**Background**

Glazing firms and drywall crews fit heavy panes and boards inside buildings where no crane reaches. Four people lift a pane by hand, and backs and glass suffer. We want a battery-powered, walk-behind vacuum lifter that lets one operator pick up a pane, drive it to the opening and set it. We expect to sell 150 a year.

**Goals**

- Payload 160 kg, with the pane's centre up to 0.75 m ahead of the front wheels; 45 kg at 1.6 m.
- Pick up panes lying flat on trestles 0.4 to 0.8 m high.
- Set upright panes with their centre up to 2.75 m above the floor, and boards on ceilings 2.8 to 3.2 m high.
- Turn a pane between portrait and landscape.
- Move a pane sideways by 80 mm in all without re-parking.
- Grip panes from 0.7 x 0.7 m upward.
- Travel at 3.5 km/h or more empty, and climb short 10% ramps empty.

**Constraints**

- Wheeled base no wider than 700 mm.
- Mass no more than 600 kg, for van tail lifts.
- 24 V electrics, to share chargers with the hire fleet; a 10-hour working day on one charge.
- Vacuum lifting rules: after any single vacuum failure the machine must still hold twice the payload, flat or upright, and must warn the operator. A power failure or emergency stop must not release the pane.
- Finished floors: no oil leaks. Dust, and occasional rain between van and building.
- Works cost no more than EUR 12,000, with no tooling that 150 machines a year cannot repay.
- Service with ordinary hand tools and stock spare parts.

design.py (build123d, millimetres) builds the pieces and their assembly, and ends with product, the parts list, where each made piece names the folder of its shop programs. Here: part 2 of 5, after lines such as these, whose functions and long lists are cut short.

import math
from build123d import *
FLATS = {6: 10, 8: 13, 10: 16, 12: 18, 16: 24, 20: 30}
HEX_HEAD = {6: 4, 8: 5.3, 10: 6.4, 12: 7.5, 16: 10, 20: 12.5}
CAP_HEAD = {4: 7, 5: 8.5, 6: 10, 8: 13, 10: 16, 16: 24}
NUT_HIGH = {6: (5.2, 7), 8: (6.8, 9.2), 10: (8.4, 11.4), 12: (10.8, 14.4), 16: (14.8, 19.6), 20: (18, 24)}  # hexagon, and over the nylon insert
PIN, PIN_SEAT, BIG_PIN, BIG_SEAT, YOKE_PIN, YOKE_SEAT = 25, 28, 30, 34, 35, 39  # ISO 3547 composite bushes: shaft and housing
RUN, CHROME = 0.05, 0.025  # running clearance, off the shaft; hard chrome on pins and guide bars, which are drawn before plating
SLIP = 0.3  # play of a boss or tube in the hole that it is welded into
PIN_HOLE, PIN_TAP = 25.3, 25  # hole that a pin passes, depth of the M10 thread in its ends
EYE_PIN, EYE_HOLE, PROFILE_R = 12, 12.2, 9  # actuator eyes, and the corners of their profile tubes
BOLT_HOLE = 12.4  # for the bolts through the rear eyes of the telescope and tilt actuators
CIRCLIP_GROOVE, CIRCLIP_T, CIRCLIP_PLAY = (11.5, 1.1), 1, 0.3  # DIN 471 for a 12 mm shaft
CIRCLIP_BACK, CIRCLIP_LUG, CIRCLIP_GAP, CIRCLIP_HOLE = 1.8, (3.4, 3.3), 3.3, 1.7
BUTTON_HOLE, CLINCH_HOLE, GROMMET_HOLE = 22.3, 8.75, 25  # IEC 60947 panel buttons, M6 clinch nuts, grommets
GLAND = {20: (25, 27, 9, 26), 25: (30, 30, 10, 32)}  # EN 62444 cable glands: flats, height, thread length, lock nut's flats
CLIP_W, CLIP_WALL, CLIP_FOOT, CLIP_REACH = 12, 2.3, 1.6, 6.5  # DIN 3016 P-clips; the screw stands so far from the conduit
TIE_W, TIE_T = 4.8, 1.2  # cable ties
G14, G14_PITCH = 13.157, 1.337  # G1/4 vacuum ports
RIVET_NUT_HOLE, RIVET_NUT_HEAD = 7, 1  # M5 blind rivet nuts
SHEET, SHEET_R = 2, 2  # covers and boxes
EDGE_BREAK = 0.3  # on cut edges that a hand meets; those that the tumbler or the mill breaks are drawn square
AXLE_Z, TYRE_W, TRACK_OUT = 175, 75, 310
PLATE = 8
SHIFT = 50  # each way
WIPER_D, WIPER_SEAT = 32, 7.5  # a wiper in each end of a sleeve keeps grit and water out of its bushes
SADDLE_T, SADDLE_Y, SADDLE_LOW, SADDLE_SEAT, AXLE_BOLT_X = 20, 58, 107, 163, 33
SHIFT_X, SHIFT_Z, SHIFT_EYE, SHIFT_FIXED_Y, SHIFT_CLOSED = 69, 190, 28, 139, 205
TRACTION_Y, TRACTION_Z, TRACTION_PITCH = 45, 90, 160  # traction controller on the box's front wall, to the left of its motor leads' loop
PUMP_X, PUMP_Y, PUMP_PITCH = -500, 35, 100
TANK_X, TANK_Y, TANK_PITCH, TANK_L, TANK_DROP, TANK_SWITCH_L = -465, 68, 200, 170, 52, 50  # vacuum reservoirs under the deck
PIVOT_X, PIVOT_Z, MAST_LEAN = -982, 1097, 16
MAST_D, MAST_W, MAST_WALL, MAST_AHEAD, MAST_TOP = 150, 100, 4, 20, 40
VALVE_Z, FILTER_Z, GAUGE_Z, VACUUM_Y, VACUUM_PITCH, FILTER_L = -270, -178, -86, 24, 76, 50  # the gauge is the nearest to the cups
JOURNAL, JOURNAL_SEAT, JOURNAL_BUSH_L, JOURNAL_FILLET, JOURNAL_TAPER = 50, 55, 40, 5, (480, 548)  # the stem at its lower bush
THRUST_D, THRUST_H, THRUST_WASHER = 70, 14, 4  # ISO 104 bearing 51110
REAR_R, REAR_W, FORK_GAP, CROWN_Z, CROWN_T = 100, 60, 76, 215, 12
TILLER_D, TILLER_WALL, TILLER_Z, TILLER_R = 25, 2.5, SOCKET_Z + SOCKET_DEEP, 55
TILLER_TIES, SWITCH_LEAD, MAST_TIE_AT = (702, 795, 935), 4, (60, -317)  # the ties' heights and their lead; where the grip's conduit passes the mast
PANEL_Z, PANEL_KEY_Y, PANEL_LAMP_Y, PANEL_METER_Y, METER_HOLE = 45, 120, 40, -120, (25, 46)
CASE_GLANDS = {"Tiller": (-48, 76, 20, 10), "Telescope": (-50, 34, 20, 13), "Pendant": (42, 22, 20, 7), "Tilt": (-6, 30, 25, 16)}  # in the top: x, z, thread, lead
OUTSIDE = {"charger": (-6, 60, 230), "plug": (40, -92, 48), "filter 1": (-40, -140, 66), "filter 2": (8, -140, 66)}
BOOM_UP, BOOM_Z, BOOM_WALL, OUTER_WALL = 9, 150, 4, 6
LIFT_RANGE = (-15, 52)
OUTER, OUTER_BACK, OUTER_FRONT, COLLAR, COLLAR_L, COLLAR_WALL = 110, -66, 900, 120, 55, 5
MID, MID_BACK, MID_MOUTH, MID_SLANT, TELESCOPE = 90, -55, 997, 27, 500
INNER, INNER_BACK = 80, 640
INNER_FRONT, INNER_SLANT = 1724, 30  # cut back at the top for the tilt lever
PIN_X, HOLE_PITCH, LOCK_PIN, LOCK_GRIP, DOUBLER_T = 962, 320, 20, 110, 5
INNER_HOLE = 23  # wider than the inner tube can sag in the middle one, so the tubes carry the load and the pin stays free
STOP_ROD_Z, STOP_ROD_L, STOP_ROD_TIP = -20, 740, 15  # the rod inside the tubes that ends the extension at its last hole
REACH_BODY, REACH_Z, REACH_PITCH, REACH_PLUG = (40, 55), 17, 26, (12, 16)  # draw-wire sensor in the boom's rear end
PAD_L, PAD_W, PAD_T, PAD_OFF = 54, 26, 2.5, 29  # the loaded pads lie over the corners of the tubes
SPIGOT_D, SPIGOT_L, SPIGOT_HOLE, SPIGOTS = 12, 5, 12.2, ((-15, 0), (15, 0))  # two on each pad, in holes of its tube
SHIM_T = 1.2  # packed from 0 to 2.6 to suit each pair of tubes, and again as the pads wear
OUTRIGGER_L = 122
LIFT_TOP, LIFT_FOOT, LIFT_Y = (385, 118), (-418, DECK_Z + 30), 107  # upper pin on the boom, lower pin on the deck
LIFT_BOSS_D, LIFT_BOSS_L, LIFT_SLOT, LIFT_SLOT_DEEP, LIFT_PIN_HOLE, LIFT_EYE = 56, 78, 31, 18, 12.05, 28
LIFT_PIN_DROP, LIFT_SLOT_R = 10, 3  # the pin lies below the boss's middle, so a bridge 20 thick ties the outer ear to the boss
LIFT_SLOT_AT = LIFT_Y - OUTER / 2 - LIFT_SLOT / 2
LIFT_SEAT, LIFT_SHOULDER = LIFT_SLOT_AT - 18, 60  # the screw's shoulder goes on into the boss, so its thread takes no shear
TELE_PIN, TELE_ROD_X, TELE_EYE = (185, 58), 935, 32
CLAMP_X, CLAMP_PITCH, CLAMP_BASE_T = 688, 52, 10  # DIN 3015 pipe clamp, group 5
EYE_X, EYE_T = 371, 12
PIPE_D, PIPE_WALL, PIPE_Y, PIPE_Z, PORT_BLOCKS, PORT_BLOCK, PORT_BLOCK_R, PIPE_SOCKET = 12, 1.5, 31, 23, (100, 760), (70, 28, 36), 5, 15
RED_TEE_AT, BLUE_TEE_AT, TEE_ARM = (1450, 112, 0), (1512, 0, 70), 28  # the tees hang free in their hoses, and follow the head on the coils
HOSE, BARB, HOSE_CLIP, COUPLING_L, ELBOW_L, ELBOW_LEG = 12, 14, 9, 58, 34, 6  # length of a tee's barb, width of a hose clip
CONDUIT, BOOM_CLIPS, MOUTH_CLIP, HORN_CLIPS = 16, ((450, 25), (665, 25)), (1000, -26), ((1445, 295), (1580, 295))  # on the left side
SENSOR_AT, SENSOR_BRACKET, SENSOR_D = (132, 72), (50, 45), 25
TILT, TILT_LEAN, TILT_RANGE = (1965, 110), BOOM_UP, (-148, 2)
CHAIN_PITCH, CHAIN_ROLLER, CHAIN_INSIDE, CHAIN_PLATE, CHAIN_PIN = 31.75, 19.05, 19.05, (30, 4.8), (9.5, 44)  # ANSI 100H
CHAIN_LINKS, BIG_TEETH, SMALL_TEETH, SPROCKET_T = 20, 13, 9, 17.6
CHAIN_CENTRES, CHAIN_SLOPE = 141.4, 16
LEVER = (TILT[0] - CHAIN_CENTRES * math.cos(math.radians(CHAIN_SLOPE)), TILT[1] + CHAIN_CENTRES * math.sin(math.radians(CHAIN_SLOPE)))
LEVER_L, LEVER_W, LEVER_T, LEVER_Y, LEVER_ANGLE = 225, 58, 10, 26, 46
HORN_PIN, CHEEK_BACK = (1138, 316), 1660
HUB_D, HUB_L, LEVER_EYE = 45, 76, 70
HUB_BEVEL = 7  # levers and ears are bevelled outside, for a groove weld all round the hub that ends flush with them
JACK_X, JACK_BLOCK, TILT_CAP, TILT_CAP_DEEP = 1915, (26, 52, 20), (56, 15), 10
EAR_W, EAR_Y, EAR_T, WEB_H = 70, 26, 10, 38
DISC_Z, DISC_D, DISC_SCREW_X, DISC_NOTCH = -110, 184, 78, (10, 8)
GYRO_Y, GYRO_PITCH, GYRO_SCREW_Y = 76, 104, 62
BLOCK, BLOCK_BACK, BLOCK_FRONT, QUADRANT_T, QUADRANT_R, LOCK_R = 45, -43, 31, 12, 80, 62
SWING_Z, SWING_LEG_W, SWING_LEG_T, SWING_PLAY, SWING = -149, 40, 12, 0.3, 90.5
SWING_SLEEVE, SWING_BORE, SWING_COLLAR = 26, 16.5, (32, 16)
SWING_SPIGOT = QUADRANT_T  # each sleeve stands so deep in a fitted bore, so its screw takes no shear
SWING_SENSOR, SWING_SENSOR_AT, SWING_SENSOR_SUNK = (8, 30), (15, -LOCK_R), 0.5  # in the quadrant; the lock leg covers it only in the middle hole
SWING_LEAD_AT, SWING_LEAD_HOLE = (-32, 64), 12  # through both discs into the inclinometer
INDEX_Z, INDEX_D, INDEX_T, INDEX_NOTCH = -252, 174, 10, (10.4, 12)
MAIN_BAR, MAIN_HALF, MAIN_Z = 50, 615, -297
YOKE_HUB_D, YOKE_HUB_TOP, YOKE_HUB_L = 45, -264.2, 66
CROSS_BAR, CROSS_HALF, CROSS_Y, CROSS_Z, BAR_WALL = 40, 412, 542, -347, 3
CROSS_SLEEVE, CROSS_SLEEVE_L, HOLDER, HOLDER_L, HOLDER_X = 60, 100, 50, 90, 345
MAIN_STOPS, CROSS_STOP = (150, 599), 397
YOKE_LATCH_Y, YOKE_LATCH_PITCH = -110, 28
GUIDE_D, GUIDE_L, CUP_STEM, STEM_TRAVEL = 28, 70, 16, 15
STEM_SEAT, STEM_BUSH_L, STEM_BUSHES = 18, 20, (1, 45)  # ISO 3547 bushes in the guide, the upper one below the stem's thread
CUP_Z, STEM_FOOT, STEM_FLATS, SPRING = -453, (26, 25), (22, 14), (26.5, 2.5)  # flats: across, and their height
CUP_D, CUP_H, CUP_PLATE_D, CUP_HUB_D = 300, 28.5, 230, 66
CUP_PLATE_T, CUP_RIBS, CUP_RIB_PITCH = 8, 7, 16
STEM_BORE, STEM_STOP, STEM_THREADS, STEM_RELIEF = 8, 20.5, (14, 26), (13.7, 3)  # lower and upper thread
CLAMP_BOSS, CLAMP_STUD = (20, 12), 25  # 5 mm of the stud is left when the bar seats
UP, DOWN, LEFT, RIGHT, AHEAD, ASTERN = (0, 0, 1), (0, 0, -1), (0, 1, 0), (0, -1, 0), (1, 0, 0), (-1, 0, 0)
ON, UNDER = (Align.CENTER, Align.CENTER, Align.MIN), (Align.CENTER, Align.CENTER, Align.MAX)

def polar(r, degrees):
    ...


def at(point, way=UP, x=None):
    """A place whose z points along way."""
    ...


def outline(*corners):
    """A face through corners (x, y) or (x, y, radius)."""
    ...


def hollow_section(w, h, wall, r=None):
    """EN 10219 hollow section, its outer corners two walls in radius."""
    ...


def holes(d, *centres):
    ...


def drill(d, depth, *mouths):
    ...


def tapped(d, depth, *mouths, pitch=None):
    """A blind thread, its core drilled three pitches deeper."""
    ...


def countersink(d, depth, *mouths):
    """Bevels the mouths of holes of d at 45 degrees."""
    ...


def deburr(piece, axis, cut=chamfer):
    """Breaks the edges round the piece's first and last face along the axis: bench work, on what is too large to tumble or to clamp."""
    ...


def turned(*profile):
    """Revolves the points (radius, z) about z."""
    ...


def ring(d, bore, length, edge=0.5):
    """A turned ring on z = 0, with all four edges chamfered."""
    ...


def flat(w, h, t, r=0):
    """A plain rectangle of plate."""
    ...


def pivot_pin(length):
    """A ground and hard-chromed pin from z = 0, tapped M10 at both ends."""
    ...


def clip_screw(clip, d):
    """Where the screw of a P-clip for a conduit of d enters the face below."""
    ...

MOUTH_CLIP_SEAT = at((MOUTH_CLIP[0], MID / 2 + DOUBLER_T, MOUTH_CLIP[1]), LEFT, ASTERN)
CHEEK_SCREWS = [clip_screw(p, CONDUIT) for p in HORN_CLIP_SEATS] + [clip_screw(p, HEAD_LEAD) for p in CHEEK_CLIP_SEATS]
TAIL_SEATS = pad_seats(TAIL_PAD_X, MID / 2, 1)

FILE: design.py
def make_telescope_boss():
    return ring(28, BOLT_HOLE, (OUTER - TELE_EYE) / 2 - 0.5)


def make_lift_boss():
    with BuildPart() as boss:
        Cylinder(LIFT_BOSS_D / 2, LIFT_BOSS_L, align=ON)
        chamfer(boss.edges().filter_by(GeomType.CIRCLE), 1)
        with BuildSketch(Plane.YZ):  # the rod's eye swings in this slot
            with Locations((LIFT_SLOT_DEEP - LIFT_PIN_DROP, LIFT_SLOT_AT)):
                RectangleRounded(LIFT_BOSS_D, LIFT_SLOT, LIFT_SLOT_R, align=(Align.MAX, Align.MIN))
        extrude(amount=LIFT_BOSS_D, both=True, mode=Mode.SUBTRACT)
        mouth = (0, -LIFT_PIN_DROP, LIFT_BOSS_L)
        drill(10, LIFT_BOSS_L, mouth)
        drill(LIFT_PIN_HOLE, LIFT_BOSS_L - LIFT_SEAT, mouth)
        countersink(LIFT_PIN_HOLE, 0.5, mouth)
    return boss.part


def make_lifting_eye():
    with BuildPart() as eye:
        with BuildSketch():
            add(outline((-52, 0), (52, 0), (36, 108, 36), (-36, 108, 36)))
            holes(45, (0, 65))
        extrude(amount=EYE_T)
    return eye.part


def make_port_block():
    length, width, height = PORT_BLOCK
    with BuildPart() as block:
        Box(length, width, height, align=ON)
        fillet(block.edges().filter_by(Axis.X), PORT_BLOCK_R)
        drill(8, length, at((length / 2, 0, PIPE_Z), AHEAD))
        drill(PIPE_D + 0.2, PIPE_SOCKET, at((length / 2, 0, PIPE_Z), AHEAD))
        with Locations(at((length / 2 - PIPE_SOCKET, 0, PIPE_Z), ASTERN)):
            Cone(PIPE_D / 2 + 0.1, 0, 0.3 * (PIPE_D + 0.2), align=ON, mode=Mode.SUBTRACT)  # the drill's point
        tapped(G14, 12, at((-length / 2, 0, PIPE_Z), ASTERN), pitch=G14_PITCH)
    return block.part


PIPE_L = PORT_BLOCKS[1] - PORT_BLOCKS[0] - PORT_BLOCK[0] + 2 * PIPE_SOCKET - 2


def make_vacuum_pipe():
    return ring(PIPE_D, PIPE_D - 2 * PIPE_WALL, PIPE_L, 0)


def make_clamp_base():
    with BuildPart() as base:
        with BuildSketch():
            RectangleRounded(44, CLAMP_PITCH + 24, 3)
            holes(6, (0, -CLAMP_PITCH / 2), (0, CLAMP_PITCH / 2))
        extrude(amount=CLAMP_BASE_T)
    return base.part


def make_sensor_bracket():
    size, length = SENSOR_BRACKET
    with BuildPart() as bracket:
        extrude(hollow_section(size, size, 4), amount=length)
        drill(SENSOR_D, size, at((-size / 2, 0, length / 2 + 4), ASTERN))  # tapped M25 x 1.5
    return bracket.part


def make_middle_boom():
    with BuildPart() as tube:
        with BuildSketch(Plane.YZ.offset(MID_BACK)):
            add(hollow_section(MID, MID, BOOM_WALL))
        extrude(amount=MID_MOUTH - MID_BACK + MID)
        split(bisect_by=Plane((MID_MOUTH, 0, 0), z_dir=(-math.cos(math.radians(MID_SLANT)), 0, -math.sin(math.radians(MID_SLANT)))))
        deburr(tube, Axis.X, fillet)
        drill(LOCK_PIN + 0.5, MID, at((PIN_X, MID / 2, 0), LEFT))
        drill(SPIGOT_HOLE, BOOM_WALL, *[seat * Pos(*p) for seat in TAIL_SEATS for p in SPIGOTS])
    return tube.part


def mouth_doubler(*screws):
    half, slant = MID / 2 - 8, math.tan(math.radians(MID_SLANT))
    back, front = OUTER_FRONT + 12 - PIN_X, MID_MOUTH - PIN_X - 3
    with BuildPart() as doubler:
        with BuildSketch():
            add(outline((back, -half, 3), (front + half * slant, -half, 3), (front - half * slant, half, 3), (back, half, 3)))
            holes(LOCK_PIN + 0.5, (0, 0))
            for screw in screws:
                holes(5, (screw.position.X - PIN_X, screw.position.Z))
        extrude(amount=DOUBLER_T)
    return doubler.part


def make_mouth_doubler():
    return mouth_doubler()


def make_left_doubler():
    return mouth_doubler(clip_screw(MOUTH_CLIP_SEAT, CONDUIT))


def make_telescope_lug():
    top = BOOM_Z - MID / 2 - TELE_PIN[1]
    with BuildPart() as lug:
        with BuildSketch():
            add(outline((-20, top), (-20, -20, 12), (55, -20, 10), (85, 25, 10), (85, top)))
            holes(EYE_HOLE + 0.1, (0, 0))
        extrude(amount=PLATE)
    return lug.part


def make_tail_pad():
    """The mouth takes the same pad."""
    with BuildPart() as pad:
        add(flat(PAD_L, PAD_W, PAD_T, 3))
        with Locations(*SPIGOTS):
            Cylinder(SPIGOT_D / 2, SPIGOT_L, align=UNDER)
    return pad.part


def make_pad_shim():
    with BuildPart() as shim:
        with BuildSketch():
            RectangleRounded(PAD_L, PAD_W, 3)
            holes(SPIGOT_D + 0.5, *SPIGOTS)
        extrude(amount=SHIM_T)
    return shim.part


def make_rod_anchor():
    """It lies on the floor of the middle tube's tail, under the reach sensor."""
    half = MID / 2 - BOOM_WALL - SLIP / 2
    with BuildPart() as anchor:
        with BuildSketch():
            add(outline((-half, -half, BOOM_WALL), (half, -half, BOOM_WALL), (half, STOP_ROD_Z + 13), (-half, STOP_ROD_Z + 13)))
            holes(10.5, (0, STOP_ROD_Z))
        extrude(amount=PLATE)
    return anchor.part


def make_inner_tail():
    """It closes the inner tube, runs along the stop rod, and draws the reach sensor's wire."""
    size = INNER - 2 * BOOM_WALL - SLIP
    with BuildPart() as tail:
        with BuildSketch():
            RectangleRounded(size, size, BOOM_WALL)
            holes(14, (0, STOP_ROD_Z))
            holes(4, (0, REACH_Z))
        extrude(amount=PLATE)
    return tail.part


INNER_HOLES = [PIN_X + k * HOLE_PITCH for k in range(3)]


def make_inner_boom():
    with BuildPart() as tube:
        with BuildSketch(Plane.YZ.offset(INNER_BACK)):
            add(hollow_section(INNER, INNER, BOOM_WALL))
        extrude(amount=INNER_FRONT - INNER_BACK + INNER)
        split(bisect_by=Plane((INNER_FRONT, 0, 0), z_dir=(-math.cos(math.radians(INNER_SLANT)), 0, -math.sin(math.radians(INNER_SLANT)))))
        deburr(tube, Axis.X, fillet)
        drill(INNER_HOLE, INNER, *[at((x, INNER / 2, 0), LEFT) for x in INNER_HOLES])
        countersink(INNER_HOLE, EDGE_BREAK, *[at((x, i * INNER / 2, 0), (0, i, 0)) for x in INNER_HOLES for i in SIDES])
    return tube.part


BOOM_PIN_L = OUTER + 2 * (PLATE + OUTRIGGER_L)


def make_boom_pin():
    return pivot_pin(BOOM_PIN_L)


# ==== Head
def cheek_plate(*screws):
    with BuildPart() as cheek:
        with BuildSketch():
            add(outline((1118, 337, 8), (1118, 279, 22), (1635, 279, 25), (CHEEK_BACK, 258, 10), (CHEEK_BACK, 56, 18), (2043, 56, 58), (2043, 152, 58), (1646, 337, 60)))
            holes(BOLT_HOLE, HORN_PIN)
            holes(PIN_HOLE, LEVER)
            with Locations((TILT[0] + 6, TILT[1])):
                SlotCenterToCenter(14, PIN_HOLE, mode=Mode.SUBTRACT)  # the tilt pin moves forward here to tension the chain
            for screw in screws:
                holes(5, (screw.position.X, screw.position.Z))
        extrude(amount=PLATE)
    return cheek.part


def make_cheek():
    return cheek_plate()


def make_left_cheek():
    return cheek_plate(*CHEEK_SCREWS)


def make_horn_boss():
    return ring(28, BOLT_HOLE, (INNER - TELE_EYE) / 2 - 0.5)


def make_jack_block():
    with BuildPart() as block:
        Box(*JACK_BLOCK, align=ON)
        drill(10, JACK_BLOCK[0], at((JACK_BLOCK[0] / 2, 0, JACK_BLOCK[2] / 2), AHEAD))
    return block.part


def make_head_hub():
    return ring(HUB_D, PIN_SEAT, HUB_L, 1)


def make_lever_pin():
    return pivot_pin(INNER + 2 * PLATE)


def make_tilt_pin():
    return pivot_pin(INNER + 2 * (PLATE + TILT_CAP_DEEP))


def make_tilt_cap():
    """It takes the tilt pin's end, and passes the chain's pull to the jack screw."""
    with BuildPart() as cap:
        add(ring(TILT_CAP[0], 10.5, TILT_CAP[1], 0))
        chamfer(cap.edges().filter_by(GeomType.CIRCLE).group_by(SortBy.RADIUS)[-1], 1)
        drill(PIN, TILT_CAP_DEEP, at((0, 0, 0), DOWN))
    return cap.part


def make_tilt_lever():
    with BuildPart() as lever:
        with BuildSketch():
            with Locations((LEVER_L / 2, 0)):
                SlotCenterToCenter(LEVER_L, LEVER_W)
            Circle(LEVER_EYE / 2)
            holes(HUB_D + SLIP, (0, 0))
            holes(EYE_HOLE + 0.1, (LEVER_L, 0))
        extrude(amount=LEVER_T)
        countersink(HUB_D + SLIP, HUB_BEVEL, (0, 0, LEVER_T))
    return lever.part


def make_lever_boss():
    return ring(28, EYE_HOLE + 0.1, LEVER_Y - TELE_EYE / 2 - 0.5)


def make_tilt_ear():
    half = EAR_W / 2
    with BuildPart() as ear:
        with BuildSketch():
            add(outline((-half, DISC_Z), (half, DISC_Z), (half, half, half), (-half, half, half)))
            holes(HUB_D + SLIP, (0, 0))
        extrude(amount=EAR_T)
        countersink(HUB_D + SLIP, HUB_BEVEL, (0, 0, EAR_T))
    return ear.part


def make_tilt_web():
    return flat(2 * EAR_Y, WEB_H, PLATE)


def disc_notch():
    """It marks how the two discs go together."""
    with Locations((0, -DISC_D / 2)):
        Rectangle(DISC_NOTCH[0], 2 * DISC_NOTCH[1], mode=Mode.SUBTRACT)


def make_head_disc():
    with BuildPart() as disc:
        with BuildSketch():
            Circle(DISC_D / 2)
            holes(20 + SLIP, (0, 0))
            disc_notch()
            holes(8, (-DISC_SCREW_X, 0), (DISC_SCREW_X, 0))
            holes(SWING_LEAD_HOLE, SWING_LEAD_AT)
            holes(4, (-GYRO_PITCH / 2, GYRO_SCREW_Y), (GYRO_PITCH / 2, GYRO_SCREW_Y))
        extrude(amount=PLATE)
    return disc.part


STUD_GRIP, HEAD_STUD_THREAD = 2 * PLATE + BLOCK, 34


def make_head_stud():
    with BuildPart() as stud:
        turned((0, 8), (15, 8), (15, 0), (10, 0), (10, -STUD_GRIP - 27.5), (8.5, -STUD_GRIP - 29), (0, -STUD_GRIP - 29))  # M20 at its tip
    return stud.part


def make_flange_disc():
    with BuildPart() as disc:
        with BuildSketch():
            Circle(DISC_D / 2)
            holes(20.5, (0, 0))
            disc_notch()
            holes(9, (-DISC_SCREW_X, 0), (DISC_SCREW_X, 0))
            holes(SWING_LEAD_HOLE, SWING_LEAD_AT)
        extrude(amount=PLATE)
    return disc.part


SWING_DROP = DISC_Z - 2 * PLATE - SWING_Z  # from the flange disc down to the swing axis


def make_swing_block():
    """About the swing axis."""
    with BuildPart() as block:
        with Locations(((BLOCK_BACK + BLOCK_FRONT) / 2, 0, SWING_DROP)):
            Box(BLOCK_FRONT - BLOCK_BACK, BLOCK, BLOCK, align=UNDER)
        drill(21, BLOCK, (0, 0, SWING_DROP))
        drill(16, BLOCK_FRONT - BLOCK_BACK, at((BLOCK_FRONT, 0, 0), AHEAD))
        seat = at((BLOCK_BACK, 0, 0), ASTERN)
        drill(SWING_SLEEVE, SWING_SPIGOT, seat)
        countersink(SWING_SLEEVE, 0.5, seat)
    return block.part


def make_swing_quadrant():
    with BuildPart() as quadrant:
        with BuildSketch():
            Circle(QUADRANT_R)
            split(bisect_by=Plane((0, SWING_DROP, 0), z_dir=RIGHT))
            holes(SWING_SLEEVE, (0, 0))
            holes(SWING_SENSOR[0], SWING_SENSOR_AT)  # tapped M8 x 1
            holes(10.3, *[polar(LOCK_R, -45 * k) for k in range(5)])
        extrude(amount=QUADRANT_T)
    return quadrant.part


def swing_leg(lock):
    half = SWING_LEG_W / 2
    with BuildPart() as leg:
        with BuildSketch():
            add(outline((-half, INDEX_Z - SWING_Z), (half, INDEX_Z - SWING_Z), (half, half, half), (-half, half, half)))
            holes(SWING_SLEEVE + 0.2, (0, 0))
            if lock:
                holes(16, (0, -LOCK_R))  # tapped M16 x 1.5 for the index plunger
        extrude(amount=SWING_LEG_T)
    return leg.part


def make_swing_leg():
    return swing_leg(False)


def make_lock_leg():
    return swing_leg(True)


SWING_NECK = SWING_LEG_T + 2 * SWING_PLAY


def make_swing_sleeve():
    """Its spigot lies below z = 0. The 8.8 screw is tightened to 180 N m, about 70 kN, which puts 255 MPa on the spigot's end."""
    bore, neck, collar, top = SWING_BORE / 2, (SWING_SLEEVE - RUN) / 2, SWING_COLLAR[0] / 2, SWING_NECK + SWING_COLLAR[1]
    with BuildPart() as sleeve:
        turned((bore, -SWING_SPIGOT), (neck - 0.5, -SWING_SPIGOT), (neck, 0.5 - SWING_SPIGOT), (neck, SWING_NECK), (collar, SWING_NECK), (collar, top - 1),
               (collar - 1, top), (bore, top))
    return sleeve.part


def make_index_disc():
    with BuildPart() as disc:
        with BuildSketch():
            Circle(INDEX_D / 2)
            holes(YOKE_PIN + SLIP, (0, 0))
            with PolarLocations(INDEX_D / 2, 4):
                Rectangle(2 * INDEX_NOTCH[1], INDEX_NOTCH[0], mode=Mode.SUBTRACT)
        extrude(amount=INDEX_T)
    return disc.part


YOKE_PIN_TIP = 30
YOKE_PIN_L = INDEX_Z - YOKE_HUB_TOP + YOKE_HUB_L + 2.2  # to its shoulder, just past the lower bush's flange


def make_yoke_pin():
    shaft, end = (YOKE_PIN - RUN) / 2, -YOKE_PIN_L - YOKE_PIN_TIP
    with BuildPart() as pin:
        turned((0, 22), (20, 22), (22, 20), (22, 0), (shaft, 0), (shaft, 1 - YOKE_PIN_L), (shaft - 1, -YOKE_PIN_L),
               (10, -YOKE_PIN_L), (10, end + 1.5), (8.5, end), (0, end))  # M20 at its tip
    return pin.part


# ==== Yoke
def make_main_bar():
    top = MAIN_BAR / 2
    with BuildPart() as bar:
        with BuildSketch(Plane.XZ):
            add(hollow_section(MAIN_BAR, MAIN_BAR, BAR_WALL))
        extrude(amount=MAIN_HALF, both=True)
        deburr(bar, Axis.Y)
        drill(YOKE_HUB_D + SLIP, MAIN_BAR, (0, 0, top))
        drill(RIVET_NUT_HOLE, BAR_WALL, *[(0, i * y, top) for y in MAIN_STOPS for i in (-1, 1)])
        drill(RIVET_NUT_HOLE, BAR_WALL, *[(i * YOKE_LATCH_PITCH / 2, YOKE_LATCH_Y, top) for i in (-1, 1)])
    return bar.part


def make_yoke_hub():
    return ring(YOKE_HUB_D, YOKE_SEAT, YOKE_HUB_L, 1)


def make_crossbar():
    with BuildPart() as bar:
        with BuildSketch(Plane.YZ):
            add(hollow_section(CROSS_BAR, CROSS_BAR, BAR_WALL))
        extrude(amount=CROSS_HALF, both=True)
        deburr(bar, Axis.X)
        drill(RIVET_NUT_HOLE, BAR_WALL, *[(i * CROSS_STOP, 0, CROSS_BAR / 2) for i in (-1, 1)])
    return bar.part


def on_corner(size, wall):
    """On the upper right corner of a square tube that lies along x, facing out."""
    reach = size / 2 - 2 * wall + 2 * wall / math.sqrt(2)
    return at((0, -reach, reach), (0, -1, 1))


def clamp_sleeve(size, length):
    with BuildPart() as sleeve:
        with BuildSketch(Plane.YZ):
            add(hollow_section(size, size, 4))
        extrude(amount=length / 2, both=True)
        drill(11, 12, on_corner(size, 4))  # the clamp lever presses the bar into the opposite corner
    return sleeve.part


def make_crossbar_sleeve():
    return clamp_sleeve(CROSS_SLEEVE, CROSS_SLEEVE_L)


def make_holder_sleeve():
    return clamp_sleeve(HOLDER, HOLDER_L)


def make_clamp_boss():
    return ring(CLAMP_BOSS[0], 10, CLAMP_BOSS[1], 0)


def make_stem_guide():
    return ring(GUIDE_D, STEM_SEAT, GUIDE_L, 0.3)


STEM_L = CROSS_Z + GUIDE_L / 2 + 22 - CUP_Z
SPRING_L = CROSS_Z - GUIDE_L / 2 - CUP_Z - STEM_FOOT[1]


def make_cup_stem():
    """From the cup's plate up; M16 x 1.5 at both ends, bored for the vacuum and tapped M10 x 1 for the hose tail."""
    r, tip, foot, high, low = (CUP_STEM - RUN) / 2, CUP_STEM / 2, STEM_FOOT[0] / 2, STEM_FOOT[1], STEM_THREADS[0]
    stop = high + SPRING_L - STEM_TRAVEL  # this shoulder, inside the spring, ends the stroke
    with BuildPart() as stem:
        turned((0, -low), (tip - 1, -low), (tip, 1 - low), (tip, -STEM_RELIEF[1]), (STEM_RELIEF[0] / 2, -STEM_RELIEF[1]), (STEM_RELIEF[0] / 2, 0),
               (foot, 0), (foot, high), (STEM_STOP / 2, high), (STEM_STOP / 2, stop), (r, stop), (r, STEM_L - 1), (r - 1, STEM_L), (0, STEM_L))
        drill(STEM_BORE, STEM_L + low, (0, 0, STEM_L))
        with Locations(*[(i * (STEM_FLATS[0] / 2 + 2), 0, high / 2) for i in SIDES]):  # a spanner holds the stem here while the cup is unscrewed by hand
            Box(4, STEM_FOOT[0], STEM_FLATS[1], mode=Mode.SUBTRACT)
        tapped(10, 10, (0, 0, STEM_L), pitch=1)
    return stem.part


def make_cup_spring():
    return ring(SPRING[0], SPRING[0] - 2 * SPRING[1], SPRING_L, 0)


# ==== Bought fasteners and bearings
def hexagon(flats, z, height):
    with BuildSketch(Plane.XY.offset(z), mode=Mode.PRIVATE) as section:
        RegularPolygon(flats / 2, 6, major_radius=False)
    extrude(section.sketch, amount=height)


def shank(d, length):
    turned((0, 0), (d / 2, 0), (d / 2, 0.6 - length), (d / 2 - 0.6, -length), (0, -length))


def socket(flats, top, depth):
    with BuildSketch(Plane.XY.offset(top), mode=Mode.PRIVATE) as key:
        RegularPolygon(flats / 2, 6, major_radius=False)
    extrude(key.sketch, amount=-depth, mode=Mode.SUBTRACT)


def make_hex_bolt(d, length):
    with BuildPart() as bolt:
        hexagon(FLATS[d], 0, HEX_HEAD[d])
        shank(d, length)
    return bolt.part


def make_cap_screw(d, length):
    with BuildPart() as screw:
        Cylinder(CAP_HEAD[d] / 2, d, align=ON)
        chamfer(screw.edges().sort_by(Axis.Z)[-1], d / 10)
        socket(0.8 * d, d, 0.55 * d)
        shank(d, length)
    return screw.part


def make_rod(d, length):
    with BuildPart() as rod:
        shank(d, length)
    return rod.part


def make_set_screw(d, length):
    with BuildPart() as screw:
        shank(d, length)
        socket(d / 2, 0, 0.55 * d)
    return screw.part


def make_shoulder_screw(d, length, thread, tip):
    """ISO 7379; the shoulder's end, which seats, lies on z = 0."""
    with BuildPart() as screw:
        Cylinder((d - RUN) / 2, length, align=ON)
        with Locations((0, 0, length)):
            Cylinder(0.75 * d, d / 2 + 2, align=ON)
        socket(d / 2, length + d / 2 + 2, 0.4 * d)
        shank(thread, tip)
    return screw.part


def make_thumb_screw():
    with BuildPart() as screw:
        turned((0, 0), (7, 0), (7, 3), (11, 4), (11, 12), (9, 14), (0, 14))
        with PolarLocations(12.5, 8):
            Cylinder(2.5, 14, align=ON, mode=Mode.SUBTRACT)
        shank(6, 12)
    return screw.part


def make_nut(d, height):
    with BuildPart() as nut:
        hexagon(FLATS[d], 0, height)
        drill(d, height, (0, 0, height))
    return nut.part


def make_lock_nut(d):
    flats, (high, over) = FLATS[d], NUT_HIGH[d]
    with BuildPart() as nut:
        hexagon(flats, 0, high)
        turned((0, high), (0.47 * flats, high), (0.4 * flats, over), (0, over))
        drill(d, over, (0, 0, over))
    return nut.part


def make_flange_nut():
    with BuildPart() as nut:
        add(ring(21.8, 10, 2, 0))
        with Locations((0, 0, 2)):
            add(make_lock_nut(10))
    return nut.part


def make_eye_pin(grip):
    """About its middle, with a circlip groove beyond each end of the grip."""
    near, far, r = grip / 2 + CIRCLIP_PLAY, grip / 2 + CIRCLIP_PLAY + CIRCLIP_GROOVE[1], (EYE_PIN - RUN) / 2
    end = [(r, near), (CIRCLIP_GROOVE[0] / 2, near), (CIRCLIP_GROOVE[0] / 2, far), (r, far), (r, far + 1), (r - 0.4, far + 1.4), (0, far + 1.4)]
    with BuildPart() as pin:
        turned(*end, *[(x, -z) for x, z in reversed(end)])
    return pin.part

def make_circlip():
    inner, across = CIRCLIP_GROOVE[0] / 2, (CIRCLIP_GAP + CIRCLIP_LUG[0]) / 2
    outer = inner + CIRCLIP_LUG[1]
    down = math.sqrt((outer - CIRCLIP_HOLE) ** 2 - across ** 2)
    with BuildPart() as clip:
        with BuildSketch() as face:
            with Locations((0, 0.2 * CIRCLIP_BACK)):
                Circle(inner + 0.8 * CIRCLIP_BACK)  # it thins toward its lugs
            with Locations((-across, -0.6 * inner), (across, -0.6 * inner)):
                Rectangle(CIRCLIP_LUG[0], outer, align=(Align.CENTER, Align.MAX))
            Circle(outer, mode=Mode.INTERSECT)
            Circle(inner, mode=Mode.SUBTRACT)
            Rectangle(CIRCLIP_GAP, 2 * outer, align=(Align.CENTER, Align.MAX), mode=Mode.SUBTRACT)
            fillet(face.vertices(), 0.15 * CIRCLIP_BACK)
            holes(CIRCLIP_HOLE, (-across, -down), (across, -down))
        extrude(amount=CIRCLIP_T)
    return clip.part


def make_washer(bore, d, t):
    return ring(d, bore, t, 0)


def make_clinch_nut():
    with BuildPart() as nut:
        turned((3, -0.9), (CLINCH_HOLE / 2, -0.9), (CLINCH_HOLE / 2, 0), (5.5, 0), (5.5, 4), (3, 4))
    return nut.part


def make_rivet_nut():
    """M5 with a flat head; the collar that its neck folds into behind the wall is left off."""
    with BuildPart() as nut:
        turned((2.8, RIVET_NUT_HEAD), (5, RIVET_NUT_HEAD), (5, 0), (RIVET_NUT_HOLE / 2, 0), (RIVET_NUT_HOLE / 2, -12), (2.5, -12), (2.5, -6.5), (2.8, -6.5))
    return nut.part


def make_set_collar():
    with BuildPart() as collar:
        add(ring(41, PIN + 0.05, 16, 1))  # DIN 705
        drill(8, 12, at((0, 20.5, 8), LEFT))
    return collar.part


def make_flanged_bush(bore, seat, length, flange):
    wall = (seat - bore) / 2
    with BuildPart() as bush:
        turned((bore / 2, wall - length), (seat / 2 - 0.3, wall - length), (seat / 2, wall - length + 0.6), (seat / 2, 0), (flange / 2, 0), (flange / 2, wall),
               (bore / 2 + 0.8, wall), (bore / 2, wall - 0.8))
    return bush.part


def make_wrapped_bush(bore, seat, length):
    return ring(seat, bore, length, 0.3)


def make_wiper():
    """Its lip points along +z, and grips the bar."""
    bar, seat = PIN / 2, WIPER_D / 2
    with BuildPart() as wiper:
        turned((bar + 0.8, 0), (seat - 0.5, 0), (seat, 0.5), (seat, 5), (bar + 2, 5), (bar + 0.7, 7), (bar - 0.1, 7), (bar - 0.1, 6.5), (bar + 0.8, 4))
    return wiper.part


def make_thrust_race():
    """The housing washer with the caged balls under it."""
    inner, cage, outer, low = JOURNAL / 2 + 1, JOURNAL / 2 + 0.2, THRUST_D / 2, THRUST_WASHER - THRUST_H
    with BuildPart() as race:
        turned((inner, 0), (outer, 0), (outer, -THRUST_WASHER), (inner, -THRUST_WASHER))
        turned((cage, -THRUST_WASHER), (outer - 1, -THRUST_WASHER), (outer - 1, low), (cage, low))
    return race.part


def make_lock_pin():
    """Ball lock pin with a button head; its balls are drawn released."""
    with BuildPart() as pin:
        turned((0, -LOCK_GRIP - 18), (8, -LOCK_GRIP - 18), (LOCK_PIN / 2 - 0.05, -LOCK_GRIP - 15),
               (LOCK_PIN / 2 - 0.05, 0), (17, 0), (17, 6), (13, 13), (6, 16), (6, 19), (0, 19))
    return pin.part


def make_tube_plug(size):
    ribs = size - 2 * BAR_WALL + 0.1  # tight in the tube
    with BuildPart() as plug:
        with BuildSketch():
            RectangleRounded(size, size, 2 * BAR_WALL)
        extrude(amount=5)
        fillet(plug.faces().sort_by(Axis.Z)[-1].edges(), 2)
        with BuildSketch(Plane.XY.offset(5)):
            RectangleRounded(size - 10, size - 10, 2)  # sunk panel
        extrude(amount=-0.5, mode=Mode.SUBTRACT)
        extrude(hollow_section(ribs, ribs, 2, BAR_WALL), amount=-10)
    return plug.part


def make_grommet(hole, panel):
    r = hole / 2
    with BuildPart() as grommet:
        turned((r - 3, -panel - 2), (r + 2.5, -panel - 2), (r + 2.5, -panel), (r, -panel), (r, 0), (r + 2.5, 0), (r + 2.5, 2), (r - 3, 2))
    return grommet.part


def make_gland(name):
    """Drawn tightened on its lead."""
    size, lead = CASE_GLANDS[name][2:]
    flats, height, thread, _ = GLAND[size]
    with BuildPart() as gland:
        turned((0, -thread), (size / 2, -thread), (size / 2, 0), (0.47 * flats, 0), (0.47 * flats, height), (0, height))
        fillet(gland.edges().filter_by(GeomType.CIRCLE).sort_by(Axis.Z)[-1], 4.5)
        hexagon(flats, 1, 5)
        hexagon(flats, 8, 0.4 * height)
        drill(lead, height + thread, (0, 0, height))
    return gland.part


def make_thin_nut(d, flats, height):
    with BuildPart() as nut:
        hexagon(flats, 0, height)
        drill(d, height, (0, 0, height))
    return nut.part


def make_clip(d):
    """The conduit lies along y."""
    with BuildPart() as clip:
        with BuildSketch(Plane.XZ):
            with Locations((0, d / 2 + CLIP_WALL)):
                Circle(d / 2 + CLIP_WALL)
            Rectangle(d / 2 + CLIP_REACH + 6, CLIP_FOOT, align=(Align.MIN, Align.MIN))
            holes(d, (0, d / 2 + CLIP_WALL))
        extrude(amount=CLIP_W / 2, both=True)
        drill(5.3, CLIP_FOOT, (d / 2 + CLIP_REACH, 0, CLIP_FOOT))
    return clip.part


def cable_tie(bundle, head):
    with BuildPart() as tie:
        with BuildSketch():
            offset(bundle, TIE_T)
            with Locations(head):
                Rectangle(6, 7)
            add(bundle, mode=Mode.SUBTRACT)
        extrude(amount=TIE_W / 2, both=True)
    return tie.part


def make_tiller_tie():
    """Round the tube, and a lead at +x."""
    tube, lead = TILLER_D / 2, SWITCH_LEAD / 2
    angle = math.degrees(math.acos((tube - lead) / (tube + lead)))
    flank = [polar(tube, angle), (tube + lead + polar(lead, angle)[0], polar(lead, angle)[1])]
    with BuildSketch() as bundle:
        Circle(tube)
        with Locations((tube + lead, 0)):
            Circle(lead)
        Polygon(*[(x, -y) for x, y in flank], *reversed(flank), align=None)
    return cable_tie(bundle.sketch, (-tube - 1.5, 0))


def make_mast_tie():
    x, y, r, lead = MAST_D / 2, MAST_W / 2, 2 * MAST_WALL, CASE_GLANDS["Tiller"][3]
    return cable_tie(outline((x, y, r), (-x, y, r), (-x, -y, r), (-20, -y, 20), (MAST_TIE_AT[0] - MAST_AHEAD, -y - lead - 0.3, lead / 2),
                             (x - r - 2, -y, 2), (x, -y, r)), (-x - 2, -35))


def make_clamp_lever():
    with BuildPart() as lever:
        for x, z, w, h in ((0, 24, 16, 14), (30, 30, 14, 11), (92, 42, 12, 7)):
            with BuildSketch(Plane((x, 0, z), x_dir=LEFT, z_dir=AHEAD)):
                Ellipse(w / 2, h / 2)
        loft(ruled=True)
        turned((0, 0), (9, 0), (9, 7), (12.5, 8), (11.5, 33), (9, 36), (0, 36))
        drill(9, 2, (0, 0, 36))
        shank(10, CLAMP_STUD)
    return lever.part


# ==== Bought drives
def eye(z, d, width):
    """An actuator's eye about its pin, which lies along y."""
    with Locations(Location((0, 0, z), (90, 0, 0))):
        Cylinder(d / 2, width)
        Cylinder(EYE_HOLE / 2, 3 * d, mode=Mode.SUBTRACT)


def make_actuator_drive(unit):
    """Rear eye, gear case and motor; the rod runs along +z and the motor lies at -x."""
    low, high, off, motor, nose = 22, unit["case"], unit["offset"], unit["motor"] / 2, unit["nose"]
    with BuildPart() as drive:
        with BuildSketch(Plane.XY.offset(low)):
            add(outline((nose, -motor, 10), (nose, motor, 10), (-off - motor, motor, motor), (-off - motor, -motor, motor)))
        extrude(amount=high - low)
        chamfer(drive.edges().group_by(Axis.Z)[0], 3)
        with Locations((-off, 0, high)):
            Cylinder(motor - 1, unit["can"], align=ON)
        fillet(drive.edges().group_by(Axis.Z)[-1], 0.45 * motor)
        cap = high + unit["can"] - motor
        with BuildSketch(Plane.XY.offset(cap)), Locations((-off, 0)):  # seam of the motor's end cap
            Circle(motor)
            Circle(motor - 1.8, mode=Mode.SUBTRACT)
        extrude(amount=1, mode=Mode.SUBTRACT)
        if "stay" in unit:
            w, h = unit["profile"]
            with BuildSketch(Plane.XY.offset(cap + 4)):  # the end cap grips the tube's sides
                add(outline((-off, -h / 2 - 3), (-w / 5, -h / 2 - 3, 2), (-w / 5, h / 2 + 3, 2), (-off, h / 2 + 3)))
                RectangleRounded(w, h, PROFILE_R, mode=Mode.SUBTRACT)
            extrude(amount=unit["stay"])
        with Locations((0, 0, 8)):
            Box(24, unit["eye"], low - 8, align=ON)
        eye(0, 28, unit["eye"])
    return drive.part


def make_actuator_tube(unit):
    with BuildPart() as tube:
        with BuildSketch(Plane.XY.offset(unit["case"])):
            if "profile" in unit:
                w, h = unit["profile"]
                RectangleRounded(w, h, PROFILE_R)
                with Locations(*[(w / 2, k * h / 4) for k in (-1, 0, 1)]):
                    Circle(3, mode=Mode.SUBTRACT)  # flutes
            else:
                Circle(unit["tube"] / 2)
            holes(unit["rod"] + 4.2, (0, 0))
        extrude(amount=unit["mouth"] - unit["case"])
    return tube.part


def make_actuator_cap(unit):
    """End cap with the rod's guide and wiper."""
    with BuildPart() as cap:
        with BuildSketch(Plane.XY.offset(unit["mouth"])):
            RectangleRounded(unit["profile"][0] + 2, unit["profile"][1] + 2, 10) if "profile" in unit else Circle(unit["tube"] / 2)
            holes(unit["rod"] + 0.1, (0, 0))
        extrude(amount=12)
        if "profile" in unit:
            with BuildSketch(Plane.XY.offset(unit["mouth"] + 12)):
                with GridLocations(unit["profile"][0] - 14, unit["profile"][1] - 14, 2, 2):  # its four screw heads
                    Circle(4)
                    RegularPolygon(2, 6, mode=Mode.SUBTRACT)
            extrude(amount=3)
    return cap.part


def make_actuator_rod(unit):
    """Drawn in; its drive nut ends the stroke at the gear case and at the cap."""
    r, length = unit["rod"] / 2, unit["closed"]
    with BuildPart() as rod:
        turned((0, unit["case"]), (r + 2, unit["case"]), (r + 2, unit["mouth"] - unit["stroke"]), (r, unit["mouth"] - unit["stroke"]), (r, length - 8), (0, length - 8))
        eye(length, 30, unit["rod eye"])
    return rod.part


def lift_span(up):
    """From the lift actuators' lower pin to their upper one (x, z), with the boom so many degrees up."""
    top = Vector(*LIFT_TOP).rotate(Axis.Z, up) + Vector(PIVOT_X, PIVOT_Z)
    return top - Vector(*LIFT_FOOT)


def tilt_span(tilt):
    """From the tilt actuator's rear pin to the lever's, with the head turned so far from where it is drawn."""
    return Vector(*LEVER) + Vector(*polar(LEVER_L, LEVER_ANGLE - tilt * SMALL_TEETH / BIG_TEETH)) - Vector(*HORN_PIN)


LIFT_UNIT = {"closed": lift_span(LIFT_RANGE[0]).length, "stroke": lift_span(LIFT_RANGE[1]).length - lift_span(LIFT_RANGE[0]).length,
             "case": 90, "nose": 32, "offset": 72, "motor": 72, "can": 160, "eye": LIFT_EYE, "rod eye": 30, "rod": 30, "profile": (62, 54), "mouth": 728, "stay": 14}
TILT_UNIT = {"closed": tilt_span(TILT_RANGE[0]).length, "stroke": tilt_span(TILT_RANGE[1]).length - tilt_span(TILT_RANGE[0]).length,
             "case": 76, "nose": 28, "offset": 68, "motor": 76, "can": 174, "eye": TELE_EYE, "rod eye": TELE_EYE, "rod": 30, "profile": (52, 50), "mouth": 456}
TELE_UNIT = {"closed": TELE_ROD_X - TELE_PIN[0], "stroke": TELESCOPE,
             "case": 105, "nose": 24, "offset": 58, "motor": 74, "can": 160, "eye": TELE_EYE, "rod eye": TELE_EYE, "rod": 26, "tube": 38, "mouth": 700}
SHIFT_UNIT = {"closed": SHIFT_CLOSED, "stroke": 2 * SHIFT,
              "case": 40, "nose": 15, "offset": 40, "motor": 44, "can": 85, "eye": SHIFT_EYE, "rod eye": SHIFT_EYE, "rod": 18, "tube": 26, "mouth": 146}


def make_pipe_clamp():
    """One half, from the pipe's axis."""
    with BuildPart() as half:
        with Locations((0, 0, 0.3)):
            Box(30, CLAMP_PITCH + 19, BOOM_Z - OUTER / 2 - CLAMP_BASE_T - TELE_PIN[1] - 0.3, align=ON)
        drill(TELE_UNIT["tube"], 40, at((20, 0, 0), AHEAD))
        drill(6.6, 40, *[(0, i * CLAMP_PITCH / 2, 30) for i in (-1, 1)])
    return half.part


AXLE_END, HUB_IN, HUB_OUT, MOTOR_AT, AXLE_PAD = 215, 232, 285, (-50, 130), 20
AXLE_SCREWS = [(i * AXLE_BOLT_X, j * SADDLE_Y) for i in (-1, 1) for j in (-1, 1)]


def make_transaxle():
    """Differential, axle tubes with their mounting pads, gear case, 700 W motor and spring brake; about the axle."""
    with BuildPart() as axle:
        with Locations(at((0, 0, 0), LEFT)):
            Cylinder(22.5, 2 * AXLE_END)
            Cylinder(52, 80)
        with BuildSketch(Plane.XZ.offset(40)):
            SlotCenterPoint(Vector(*MOTOR_AT) / 2, MOTOR_AT, 84)
        extrude(amount=-45)
        for y0, y1, d in ((-100, 5, 132), (5, 68, 126), (68, 100, 100)):  # gear case, motor, brake
            with Locations(at((MOTOR_AT[0], y0, MOTOR_AT[1]), LEFT)):
                Cylinder(d / 2, y1 - y0, align=ON)
        with Locations(at((MOTOR_AT[0], 88, MOTOR_AT[1]), AHEAD)):
            Cylinder(5, 100, align=ON)  # this lever lifts the brake, for pushing by hand
        with Locations(*[(0, i * SADDLE_Y, SADDLE_SEAT - AXLE_Z) for i in (-1, 1)]):
            Box(86, SADDLE_T + 4, AXLE_PAD, align=ON)
        drill(10, AXLE_PAD, *[(x, y, SADDLE_SEAT - AXLE_Z + AXLE_PAD) for x, y in AXLE_SCREWS])
        drill(32.1, AXLE_END - 20, at((0, AXLE_END, 0), LEFT), at((0, -AXLE_END, 0), RIGHT))
    return axle.part


def make_half_shaft():
    """With its 8 mm key, DIN 6885, and M16 at its end."""
    with BuildPart() as shaft:
        turned((0, 20), (16, 20), (16, HUB_IN), (12.48, HUB_IN), (12.48, HUB_OUT - 1), (8, HUB_OUT - 1), (8, HUB_OUT + 24), (0, HUB_OUT + 24))
        with Locations((0, 12, HUB_IN + 6)):
            Box(7.96, 7, 40, align=ON)
    return shaft.part


RIM_R = 110


def make_front_tyre():
    with BuildPart() as tyre:
        with BuildSketch(Plane.XZ):
            add(outline((RIM_R, TRACK_OUT - TYRE_W + 4), (RIM_R + 15, TRACK_OUT - TYRE_W), (AXLE_Z, TRACK_OUT - TYRE_W, 10), (AXLE_Z, TRACK_OUT, 10), (RIM_R + 15, TRACK_OUT),
                        (RIM_R, TRACK_OUT - 4)))
        revolve(axis=Axis.Z)
    return tyre.part


def make_front_rim():
    out, back = TRACK_OUT - 4, TRACK_OUT - TYRE_W + 4
    with BuildPart() as rim:
        turned((12.5, HUB_IN), (28, HUB_IN), (28, 268), (70, 264), (92, 264), (100, back), (RIM_R, back), (RIM_R, out),
               (102, out), (96, out - 12), (90, 276), (70, 274), (45, HUB_OUT - 2), (28, HUB_OUT), (12.5, HUB_OUT))
        with Locations((0, 12, HUB_IN)):
            Box(8, 7.6, HUB_OUT - HUB_IN, align=ON, mode=Mode.SUBTRACT)  # keyway
        drill(14, TYRE_W, (*polar(81, 125), out))  # the rim's valve hole
    return rim.part


def make_rear_wheel():
    """Solid rubber on a steel centre, with its own sealed ball bearings."""
    hub, half = FORK_GAP / 2 - 0.5, REAR_W / 2
    with BuildPart() as wheel:
        with BuildSketch(Plane.XZ):
            add(outline((10.05, -hub), (26, -hub), (26, -8), (58, -8), (65, -half), (REAR_R, -half, 14), (REAR_R, half, 14), (65, half), (58, 8), (26, 8), (26, hub), (10.05, hub)))
        revolve(axis=Axis.Z)
    return wheel.part


def chain_pins():
    """The chain's pins, clockwise from the top of the large sprocket, and the angle of a tooth gap on each sprocket."""
    big, small = (CHAIN_PITCH / 2 / math.sin(math.pi / n) for n in (BIG_TEETH, SMALL_TEETH))
    slope = math.degrees(math.asin((big - small) / CHAIN_CENTRES))
    run, wrap = polar(CHAIN_CENTRES, slope)[0] / CHAIN_PITCH, SMALL_TEETH * (0.5 - slope / 180)
    pins = []
    for s in range(CHAIN_LINKS):
        if s < run:
            pins.append(Vector(*polar(big, 90 - slope)) + Vector(*polar(s * CHAIN_PITCH, -slope)))
        elif s < run + wrap:
            pins.append(Vector(CHAIN_CENTRES, 0) + Vector(*polar(small, 90 - slope - (s - run) * 360 / SMALL_TEETH)))
        elif s < 2 * run + wrap:
            pins.append(Vector(CHAIN_CENTRES, 0) + Vector(*polar(small, slope - 90)) - Vector(*polar((s - run - wrap) * CHAIN_PITCH, slope)))
        else:
            pins.append(Vector(*polar(big, slope - 90 - (s - 2 * run - wrap) * 360 / BIG_TEETH)))
    return pins, 90 - slope, 90 - slope - (math.ceil(run) - run) * 360 / SMALL_TEETH


def make_chain():
    pins = chain_pins()[0]
    links = [Location((p + q) / 2, (0, 0, math.degrees(math.atan2(q.Y - p.Y, q.X - p.X)))) for p, q in zip(pins, pins[1:] + pins[:1])]
    with BuildPart() as chain:
        for first in (0, 1):  # inner and outer plates
            for i in (-1, 1):
                with BuildSketch(Plane.XY.offset(i * (CHAIN_INSIDE / 2 + first * CHAIN_PLATE[1]))):
                    with Locations(*links[first::2]):
                        SlotCenterToCenter(CHAIN_PITCH, CHAIN_PLATE[0] - 4 * first)
                extrude(amount=i * CHAIN_PLATE[1])
        with Locations(*pins):
            Cylinder(CHAIN_ROLLER / 2, CHAIN_INSIDE)
            Cylinder(CHAIN_PIN[0] / 2, CHAIN_PIN[1])
    return chain.part


def make_sprocket(teeth):
    r, seat = CHAIN_PITCH / 2 / math.sin(math.pi / teeth), CHAIN_ROLLER / 2 + 0.15
    with BuildPart() as sprocket:
        with BuildSketch():
            Circle(r + 6)
            with PolarLocations(r, teeth):
                Circle(seat, mode=Mode.SUBTRACT)
                Polygon((-4.1, -8.7), (12, -16.8), (12, 16.8), (-4.1, 8.7), align=None, mode=Mode.SUBTRACT)
            holes(HUB_D + 0.1, (0, 0))
        extrude(amount=SPROCKET_T / 2, both=True)
    return sprocket.part


# ==== Bought vacuum parts
def make_cup_plate():
    hub, rim, under = CUP_HUB_D / 2, CUP_PLATE_D / 2, -STEM_THREADS[0]
    back = under + CUP_PLATE_T
    with BuildPart() as plate:
        turned((CUP_STEM / 2, 0), (hub - 1, 0), (hub, -1), (hub, back + 2), (hub + 2, back), (rim, back), (rim, under), (CUP_STEM / 2, under))
        drill(6, 4, (22, 0, 0), (-22, 0, 0))  # for the pin spanner
    return plate.part


def make_cup_lip():
    r, rim, under = CUP_D / 2, CUP_PLATE_D / 2, -STEM_THREADS[0]
    face = under - 4
    with BuildPart() as lip:
        turned((rim, -2), (rim + 11, -2), (rim + 15, -5), (rim + 15, -11), (rim + 13, -13), (r, 1.5 - CUP_H), (r, -CUP_H), (r - 3, -CUP_H),
               (rim + 7, face), (12, face), (12, under), (rim, under))
        with BuildSketch(Plane.XY.offset(face)):  # ribs that the pane rests on, with ways for the air between them
            for k in range(CUP_RIBS, 0, -1):
                Circle(k * CUP_RIB_PITCH + 1.5)
                Circle(k * CUP_RIB_PITCH - 1.5, mode=Mode.SUBTRACT)
            with PolarLocations(rim / 2, 6):
                Rectangle(rim, 3, mode=Mode.SUBTRACT)
        extrude(amount=-2)
    return lip.part


def hose_clips(*places):
    """Worm-drive clips, each round a hose that lies along its place's z."""
    with Locations(*places):
        Cylinder(HOSE / 2 + 1, HOSE_CLIP, align=ON)
    with Locations(*[place * Pos(-HOSE / 2 - 2, 0, 0) for place in places]):
        Box(6, 11, HOSE_CLIP, align=ON)  # the screw's housing


def make_hose_tail():
    """Drawn with the hose's end on its barb."""
    with BuildPart() as tail:
        hexagon(17, 0, 7)
        turned((0, -8), (5, -8), (5, 7), (HOSE / 2, 7), (HOSE / 2, 28), (0, 28))
        hose_clips(at((0, 0, 13)))
        drill(5, 36, (0, 0, 28))
    return tail.part


def make_hose_tee():
    """Its barbs lie inside the hoses and are left off; the clips are drawn against its body."""
    body = TEE_ARM - BARB
    with BuildPart() as tee:
        with Locations(at((-body, 0, 0), AHEAD)):
            Cylinder(8, 2 * body, align=ON)
        Cylinder(7.5, body, align=ON)
        hose_clips(*[at(Vector(way) * body, way) for way in (AHEAD, ASTERN, UP)])
        drill(8, 2 * TEE_ARM, at((TEE_ARM, 0, 0), AHEAD))
        drill(7.5, TEE_ARM, (0, 0, TEE_ARM))
        drill(HOSE, BARB, *[at(Vector(way) * TEE_ARM, way) for way in (AHEAD, ASTERN, UP)])
    return tee.part


def make_coupling():
    with BuildPart() as coupling:
        hexagon(22, 0, 10)
        turned((0, -9), (G14 / 2, -9), (G14 / 2, 10), (10, 10), (10, 16), (12, 16), (12, 38), (8, 40), (8, COUPLING_L), (0, COUPLING_L))
        drill(7, COUPLING_L + 9, (0, 0, COUPLING_L))
    return coupling.part


ELBOW = Location((0, 0, COUPLING_L + ELBOW_LEG), (0, 45, 0))


def make_angle_coupling():
    """Its hose plug swivels, and points toward +x."""
    with BuildPart() as coupling:
        add(make_coupling())
        with BuildSketch(Plane.XY.offset(COUPLING_L)):
            Circle(11)
            holes(7, (0, 0))
        revolve(axis=Axis((ELBOW_LEG / math.tan(math.radians(22.5)), 0, COUPLING_L), LEFT), revolution_arc=45)
        with Locations(ELBOW * Pos(0, 0, ELBOW_LEG - 1)):
            add(ring(16, 7.5, ELBOW_L - ELBOW_LEG + 1, 0))
    return coupling.part


def feet(pitch, width, t, screw=4):
    """A unit's mounting foot, with a screw hole at each end, along y."""
    with BuildSketch(mode=Mode.PRIVATE) as foot:
        RectangleRounded(width, pitch + 3 * screw, 3)
        holes(1.12 * screw, (0, -pitch / 2), (0, pitch / 2))
    extrude(foot.sketch, amount=t)


def make_pump():
    with BuildPart() as pump:
        feet(PUMP_PITCH, 60, 5, 6)
        Cylinder(30, 135, align=ON)
        with Locations((0, 0, 135)):
            Box(60, 80, 70, align=ON)
        fillet(pump.edges().group_by(Axis.Z)[-1], 8)
        with Locations(at((0, 40, 180), LEFT)):
            Cylinder(4, 3, align=ON)  # inlet
    return pump.part


TANK_PORT = at((0, TANK_L / 2, TANK_DROP), LEFT)


def make_reservoir():
    with BuildPart() as tank:
        with Locations(at((0, 0, TANK_DROP), LEFT)):
            Cylinder(45, TANK_L)
        fillet(tank.edges().filter_by(GeomType.CIRCLE), 20)
        feet(TANK_PITCH, 30, 5, 6)
        Box(20, TANK_PITCH - 80, 12, align=ON)
        drill(G14, 12, TANK_PORT)
    return tank.part


def make_vacuum_switch():
    with BuildPart() as switch:
        hexagon(24, 0, 14)
        turned((0, -9), (G14 / 2, -9), (G14 / 2, 14), (11.5, 14), (11.5, 36), (4, TANK_SWITCH_L), (0, TANK_SWITCH_L))
        drill(4, 12, at((0, 0, -9), DOWN))
    return switch.part


def make_unit(pitch, width, height, foot, r=3):
    """A boxed unit on its mounting foot."""
    with BuildPart() as unit:
        feet(pitch, min(width, 60), foot)
        with BuildSketch():
            RectangleRounded(width, pitch - 14, r)
        extrude(amount=height)
        chamfer(unit.edges().group_by(Axis.Z)[-1], 2)
    return unit.part


def make_charger():
    with BuildPart() as charger:
        add(make_unit(OUTSIDE["charger"][2], 126, 52, 5.5, 8))
        with Locations((30, 60, 52)):
            Cylinder(16, 6, align=ON)  # cap of the mains inlet
    return charger.part


def make_filter(pitch, d):
    with BuildPart() as bowl:
        feet(pitch, 20, 5.5)
        with Locations(at((0, 0, d / 2 + 3), LEFT)):
            Cylinder(d / 2, FILTER_L)
    return bowl.part


def make_gauge():
    with BuildPart() as gauge:
        feet(VACUUM_PITCH, 30, 5.5)
        Box(30, 44, 22, align=ON)
        turned((0, 22), (22, 22), (22, 46), (20, 46), (20, 44), (0, 44))
    return gauge.part


def make_traction_controller():
    with BuildPart() as unit:
        feet(TRACTION_PITCH, 90, 4, 6)
        Box(90, TRACTION_PITCH - 22, 36, align=ON)
    return unit.part


def make_gyro_box():
    with BuildPart() as box:
        with Locations((0, GYRO_Y - GYRO_SCREW_Y, 0)):
            Box(88, 48, 64, align=ON)
        fillet(box.edges().filter_by(Axis.Y), 4)
        Box(GYRO_PITCH + 10, 14, 3.5, align=ON)
        drill(4.5, 3.5, (-GYRO_PITCH / 2, 0, 3.5), (GYRO_PITCH / 2, 0, 3.5))
    return box.part


# ==== Bought controls and latches
def make_panel_button(head, height, deep):
    """A 22 mm button, switch or lamp, on the panel's face; it goes in from the front, and its ring nut draws it tight."""
    with BuildPart() as button:
        turned((0, -deep), (11, -deep), (11, 0), (14.5, 0), (14.5, 8), (9, 8), (9, height - head / 3), (head / 2, height - head / 3), (head / 2, height - head / 6),
               (head / 4, height), (0, height))
    return button.part


def make_meter():
    with BuildPart() as meter:
        Box(METER_HOLE[1] + 8, METER_HOLE[0] + 6, 3, align=ON)
        Box(METER_HOLE[1], METER_HOLE[0], 20, align=UNDER)
        with BuildSketch(Plane.XZ):  # its two catches
            Polygon((-METER_HOLE[1] / 2 - 0.5, -SHEET), (-METER_HOLE[1] / 2, -SHEET - 6), (METER_HOLE[1] / 2, -SHEET - 6), (METER_HOLE[1] / 2 + 0.5, -SHEET), align=None)
        extrude(amount=4, both=True)
    return meter.part


def make_direction_switch():
    with BuildPart() as switch:
        turned((0, -25), (6, -25), (6, 0), (9, 0), (9, 6), (3, 8), (3, 22), (0, 22))
    return switch.part


GRIP_SCREW_Z = 20


def make_twist_grip():
    """From its switch housing to the end of the grip."""
    with BuildPart() as grip:
        turned((0, 0), (26, 0), (31, 6), (31, 66), (24, 75), (17, 78), (18, 226), (16.5, 228), (18, 230), (18, 250), (20, 256), (17, 264), (0, 264))
        with Locations(at((0, 0, 38), (*polar(1, 30), 0), UP)):
            Cylinder(8, 35, align=ON)  # horn button
        with BuildSketch(Plane.XY.offset(6)):
            with Locations((-28, 0)):
                RectangleRounded(56, 50, 14)
        extrude(amount=62)
        drill(TILLER_D + SLIP, 258, at((0, 0, 0), DOWN))
        drill(6, 20, at((31, 0, GRIP_SCREW_Z), AHEAD))
    return grip.part


def make_boom_sensor():
    r = SENSOR_D / 2
    with BuildPart() as sensor:
        turned((0, -62), (7, -62), (7, -57), (r, -57), (r, 84), (10, 90), (0, 90))
    return sensor.part


def make_swing_sensor():
    """Its sensing face lies on z = 0."""
    with BuildPart() as sensor:
        shank(*SWING_SENSOR)
    return sensor.part
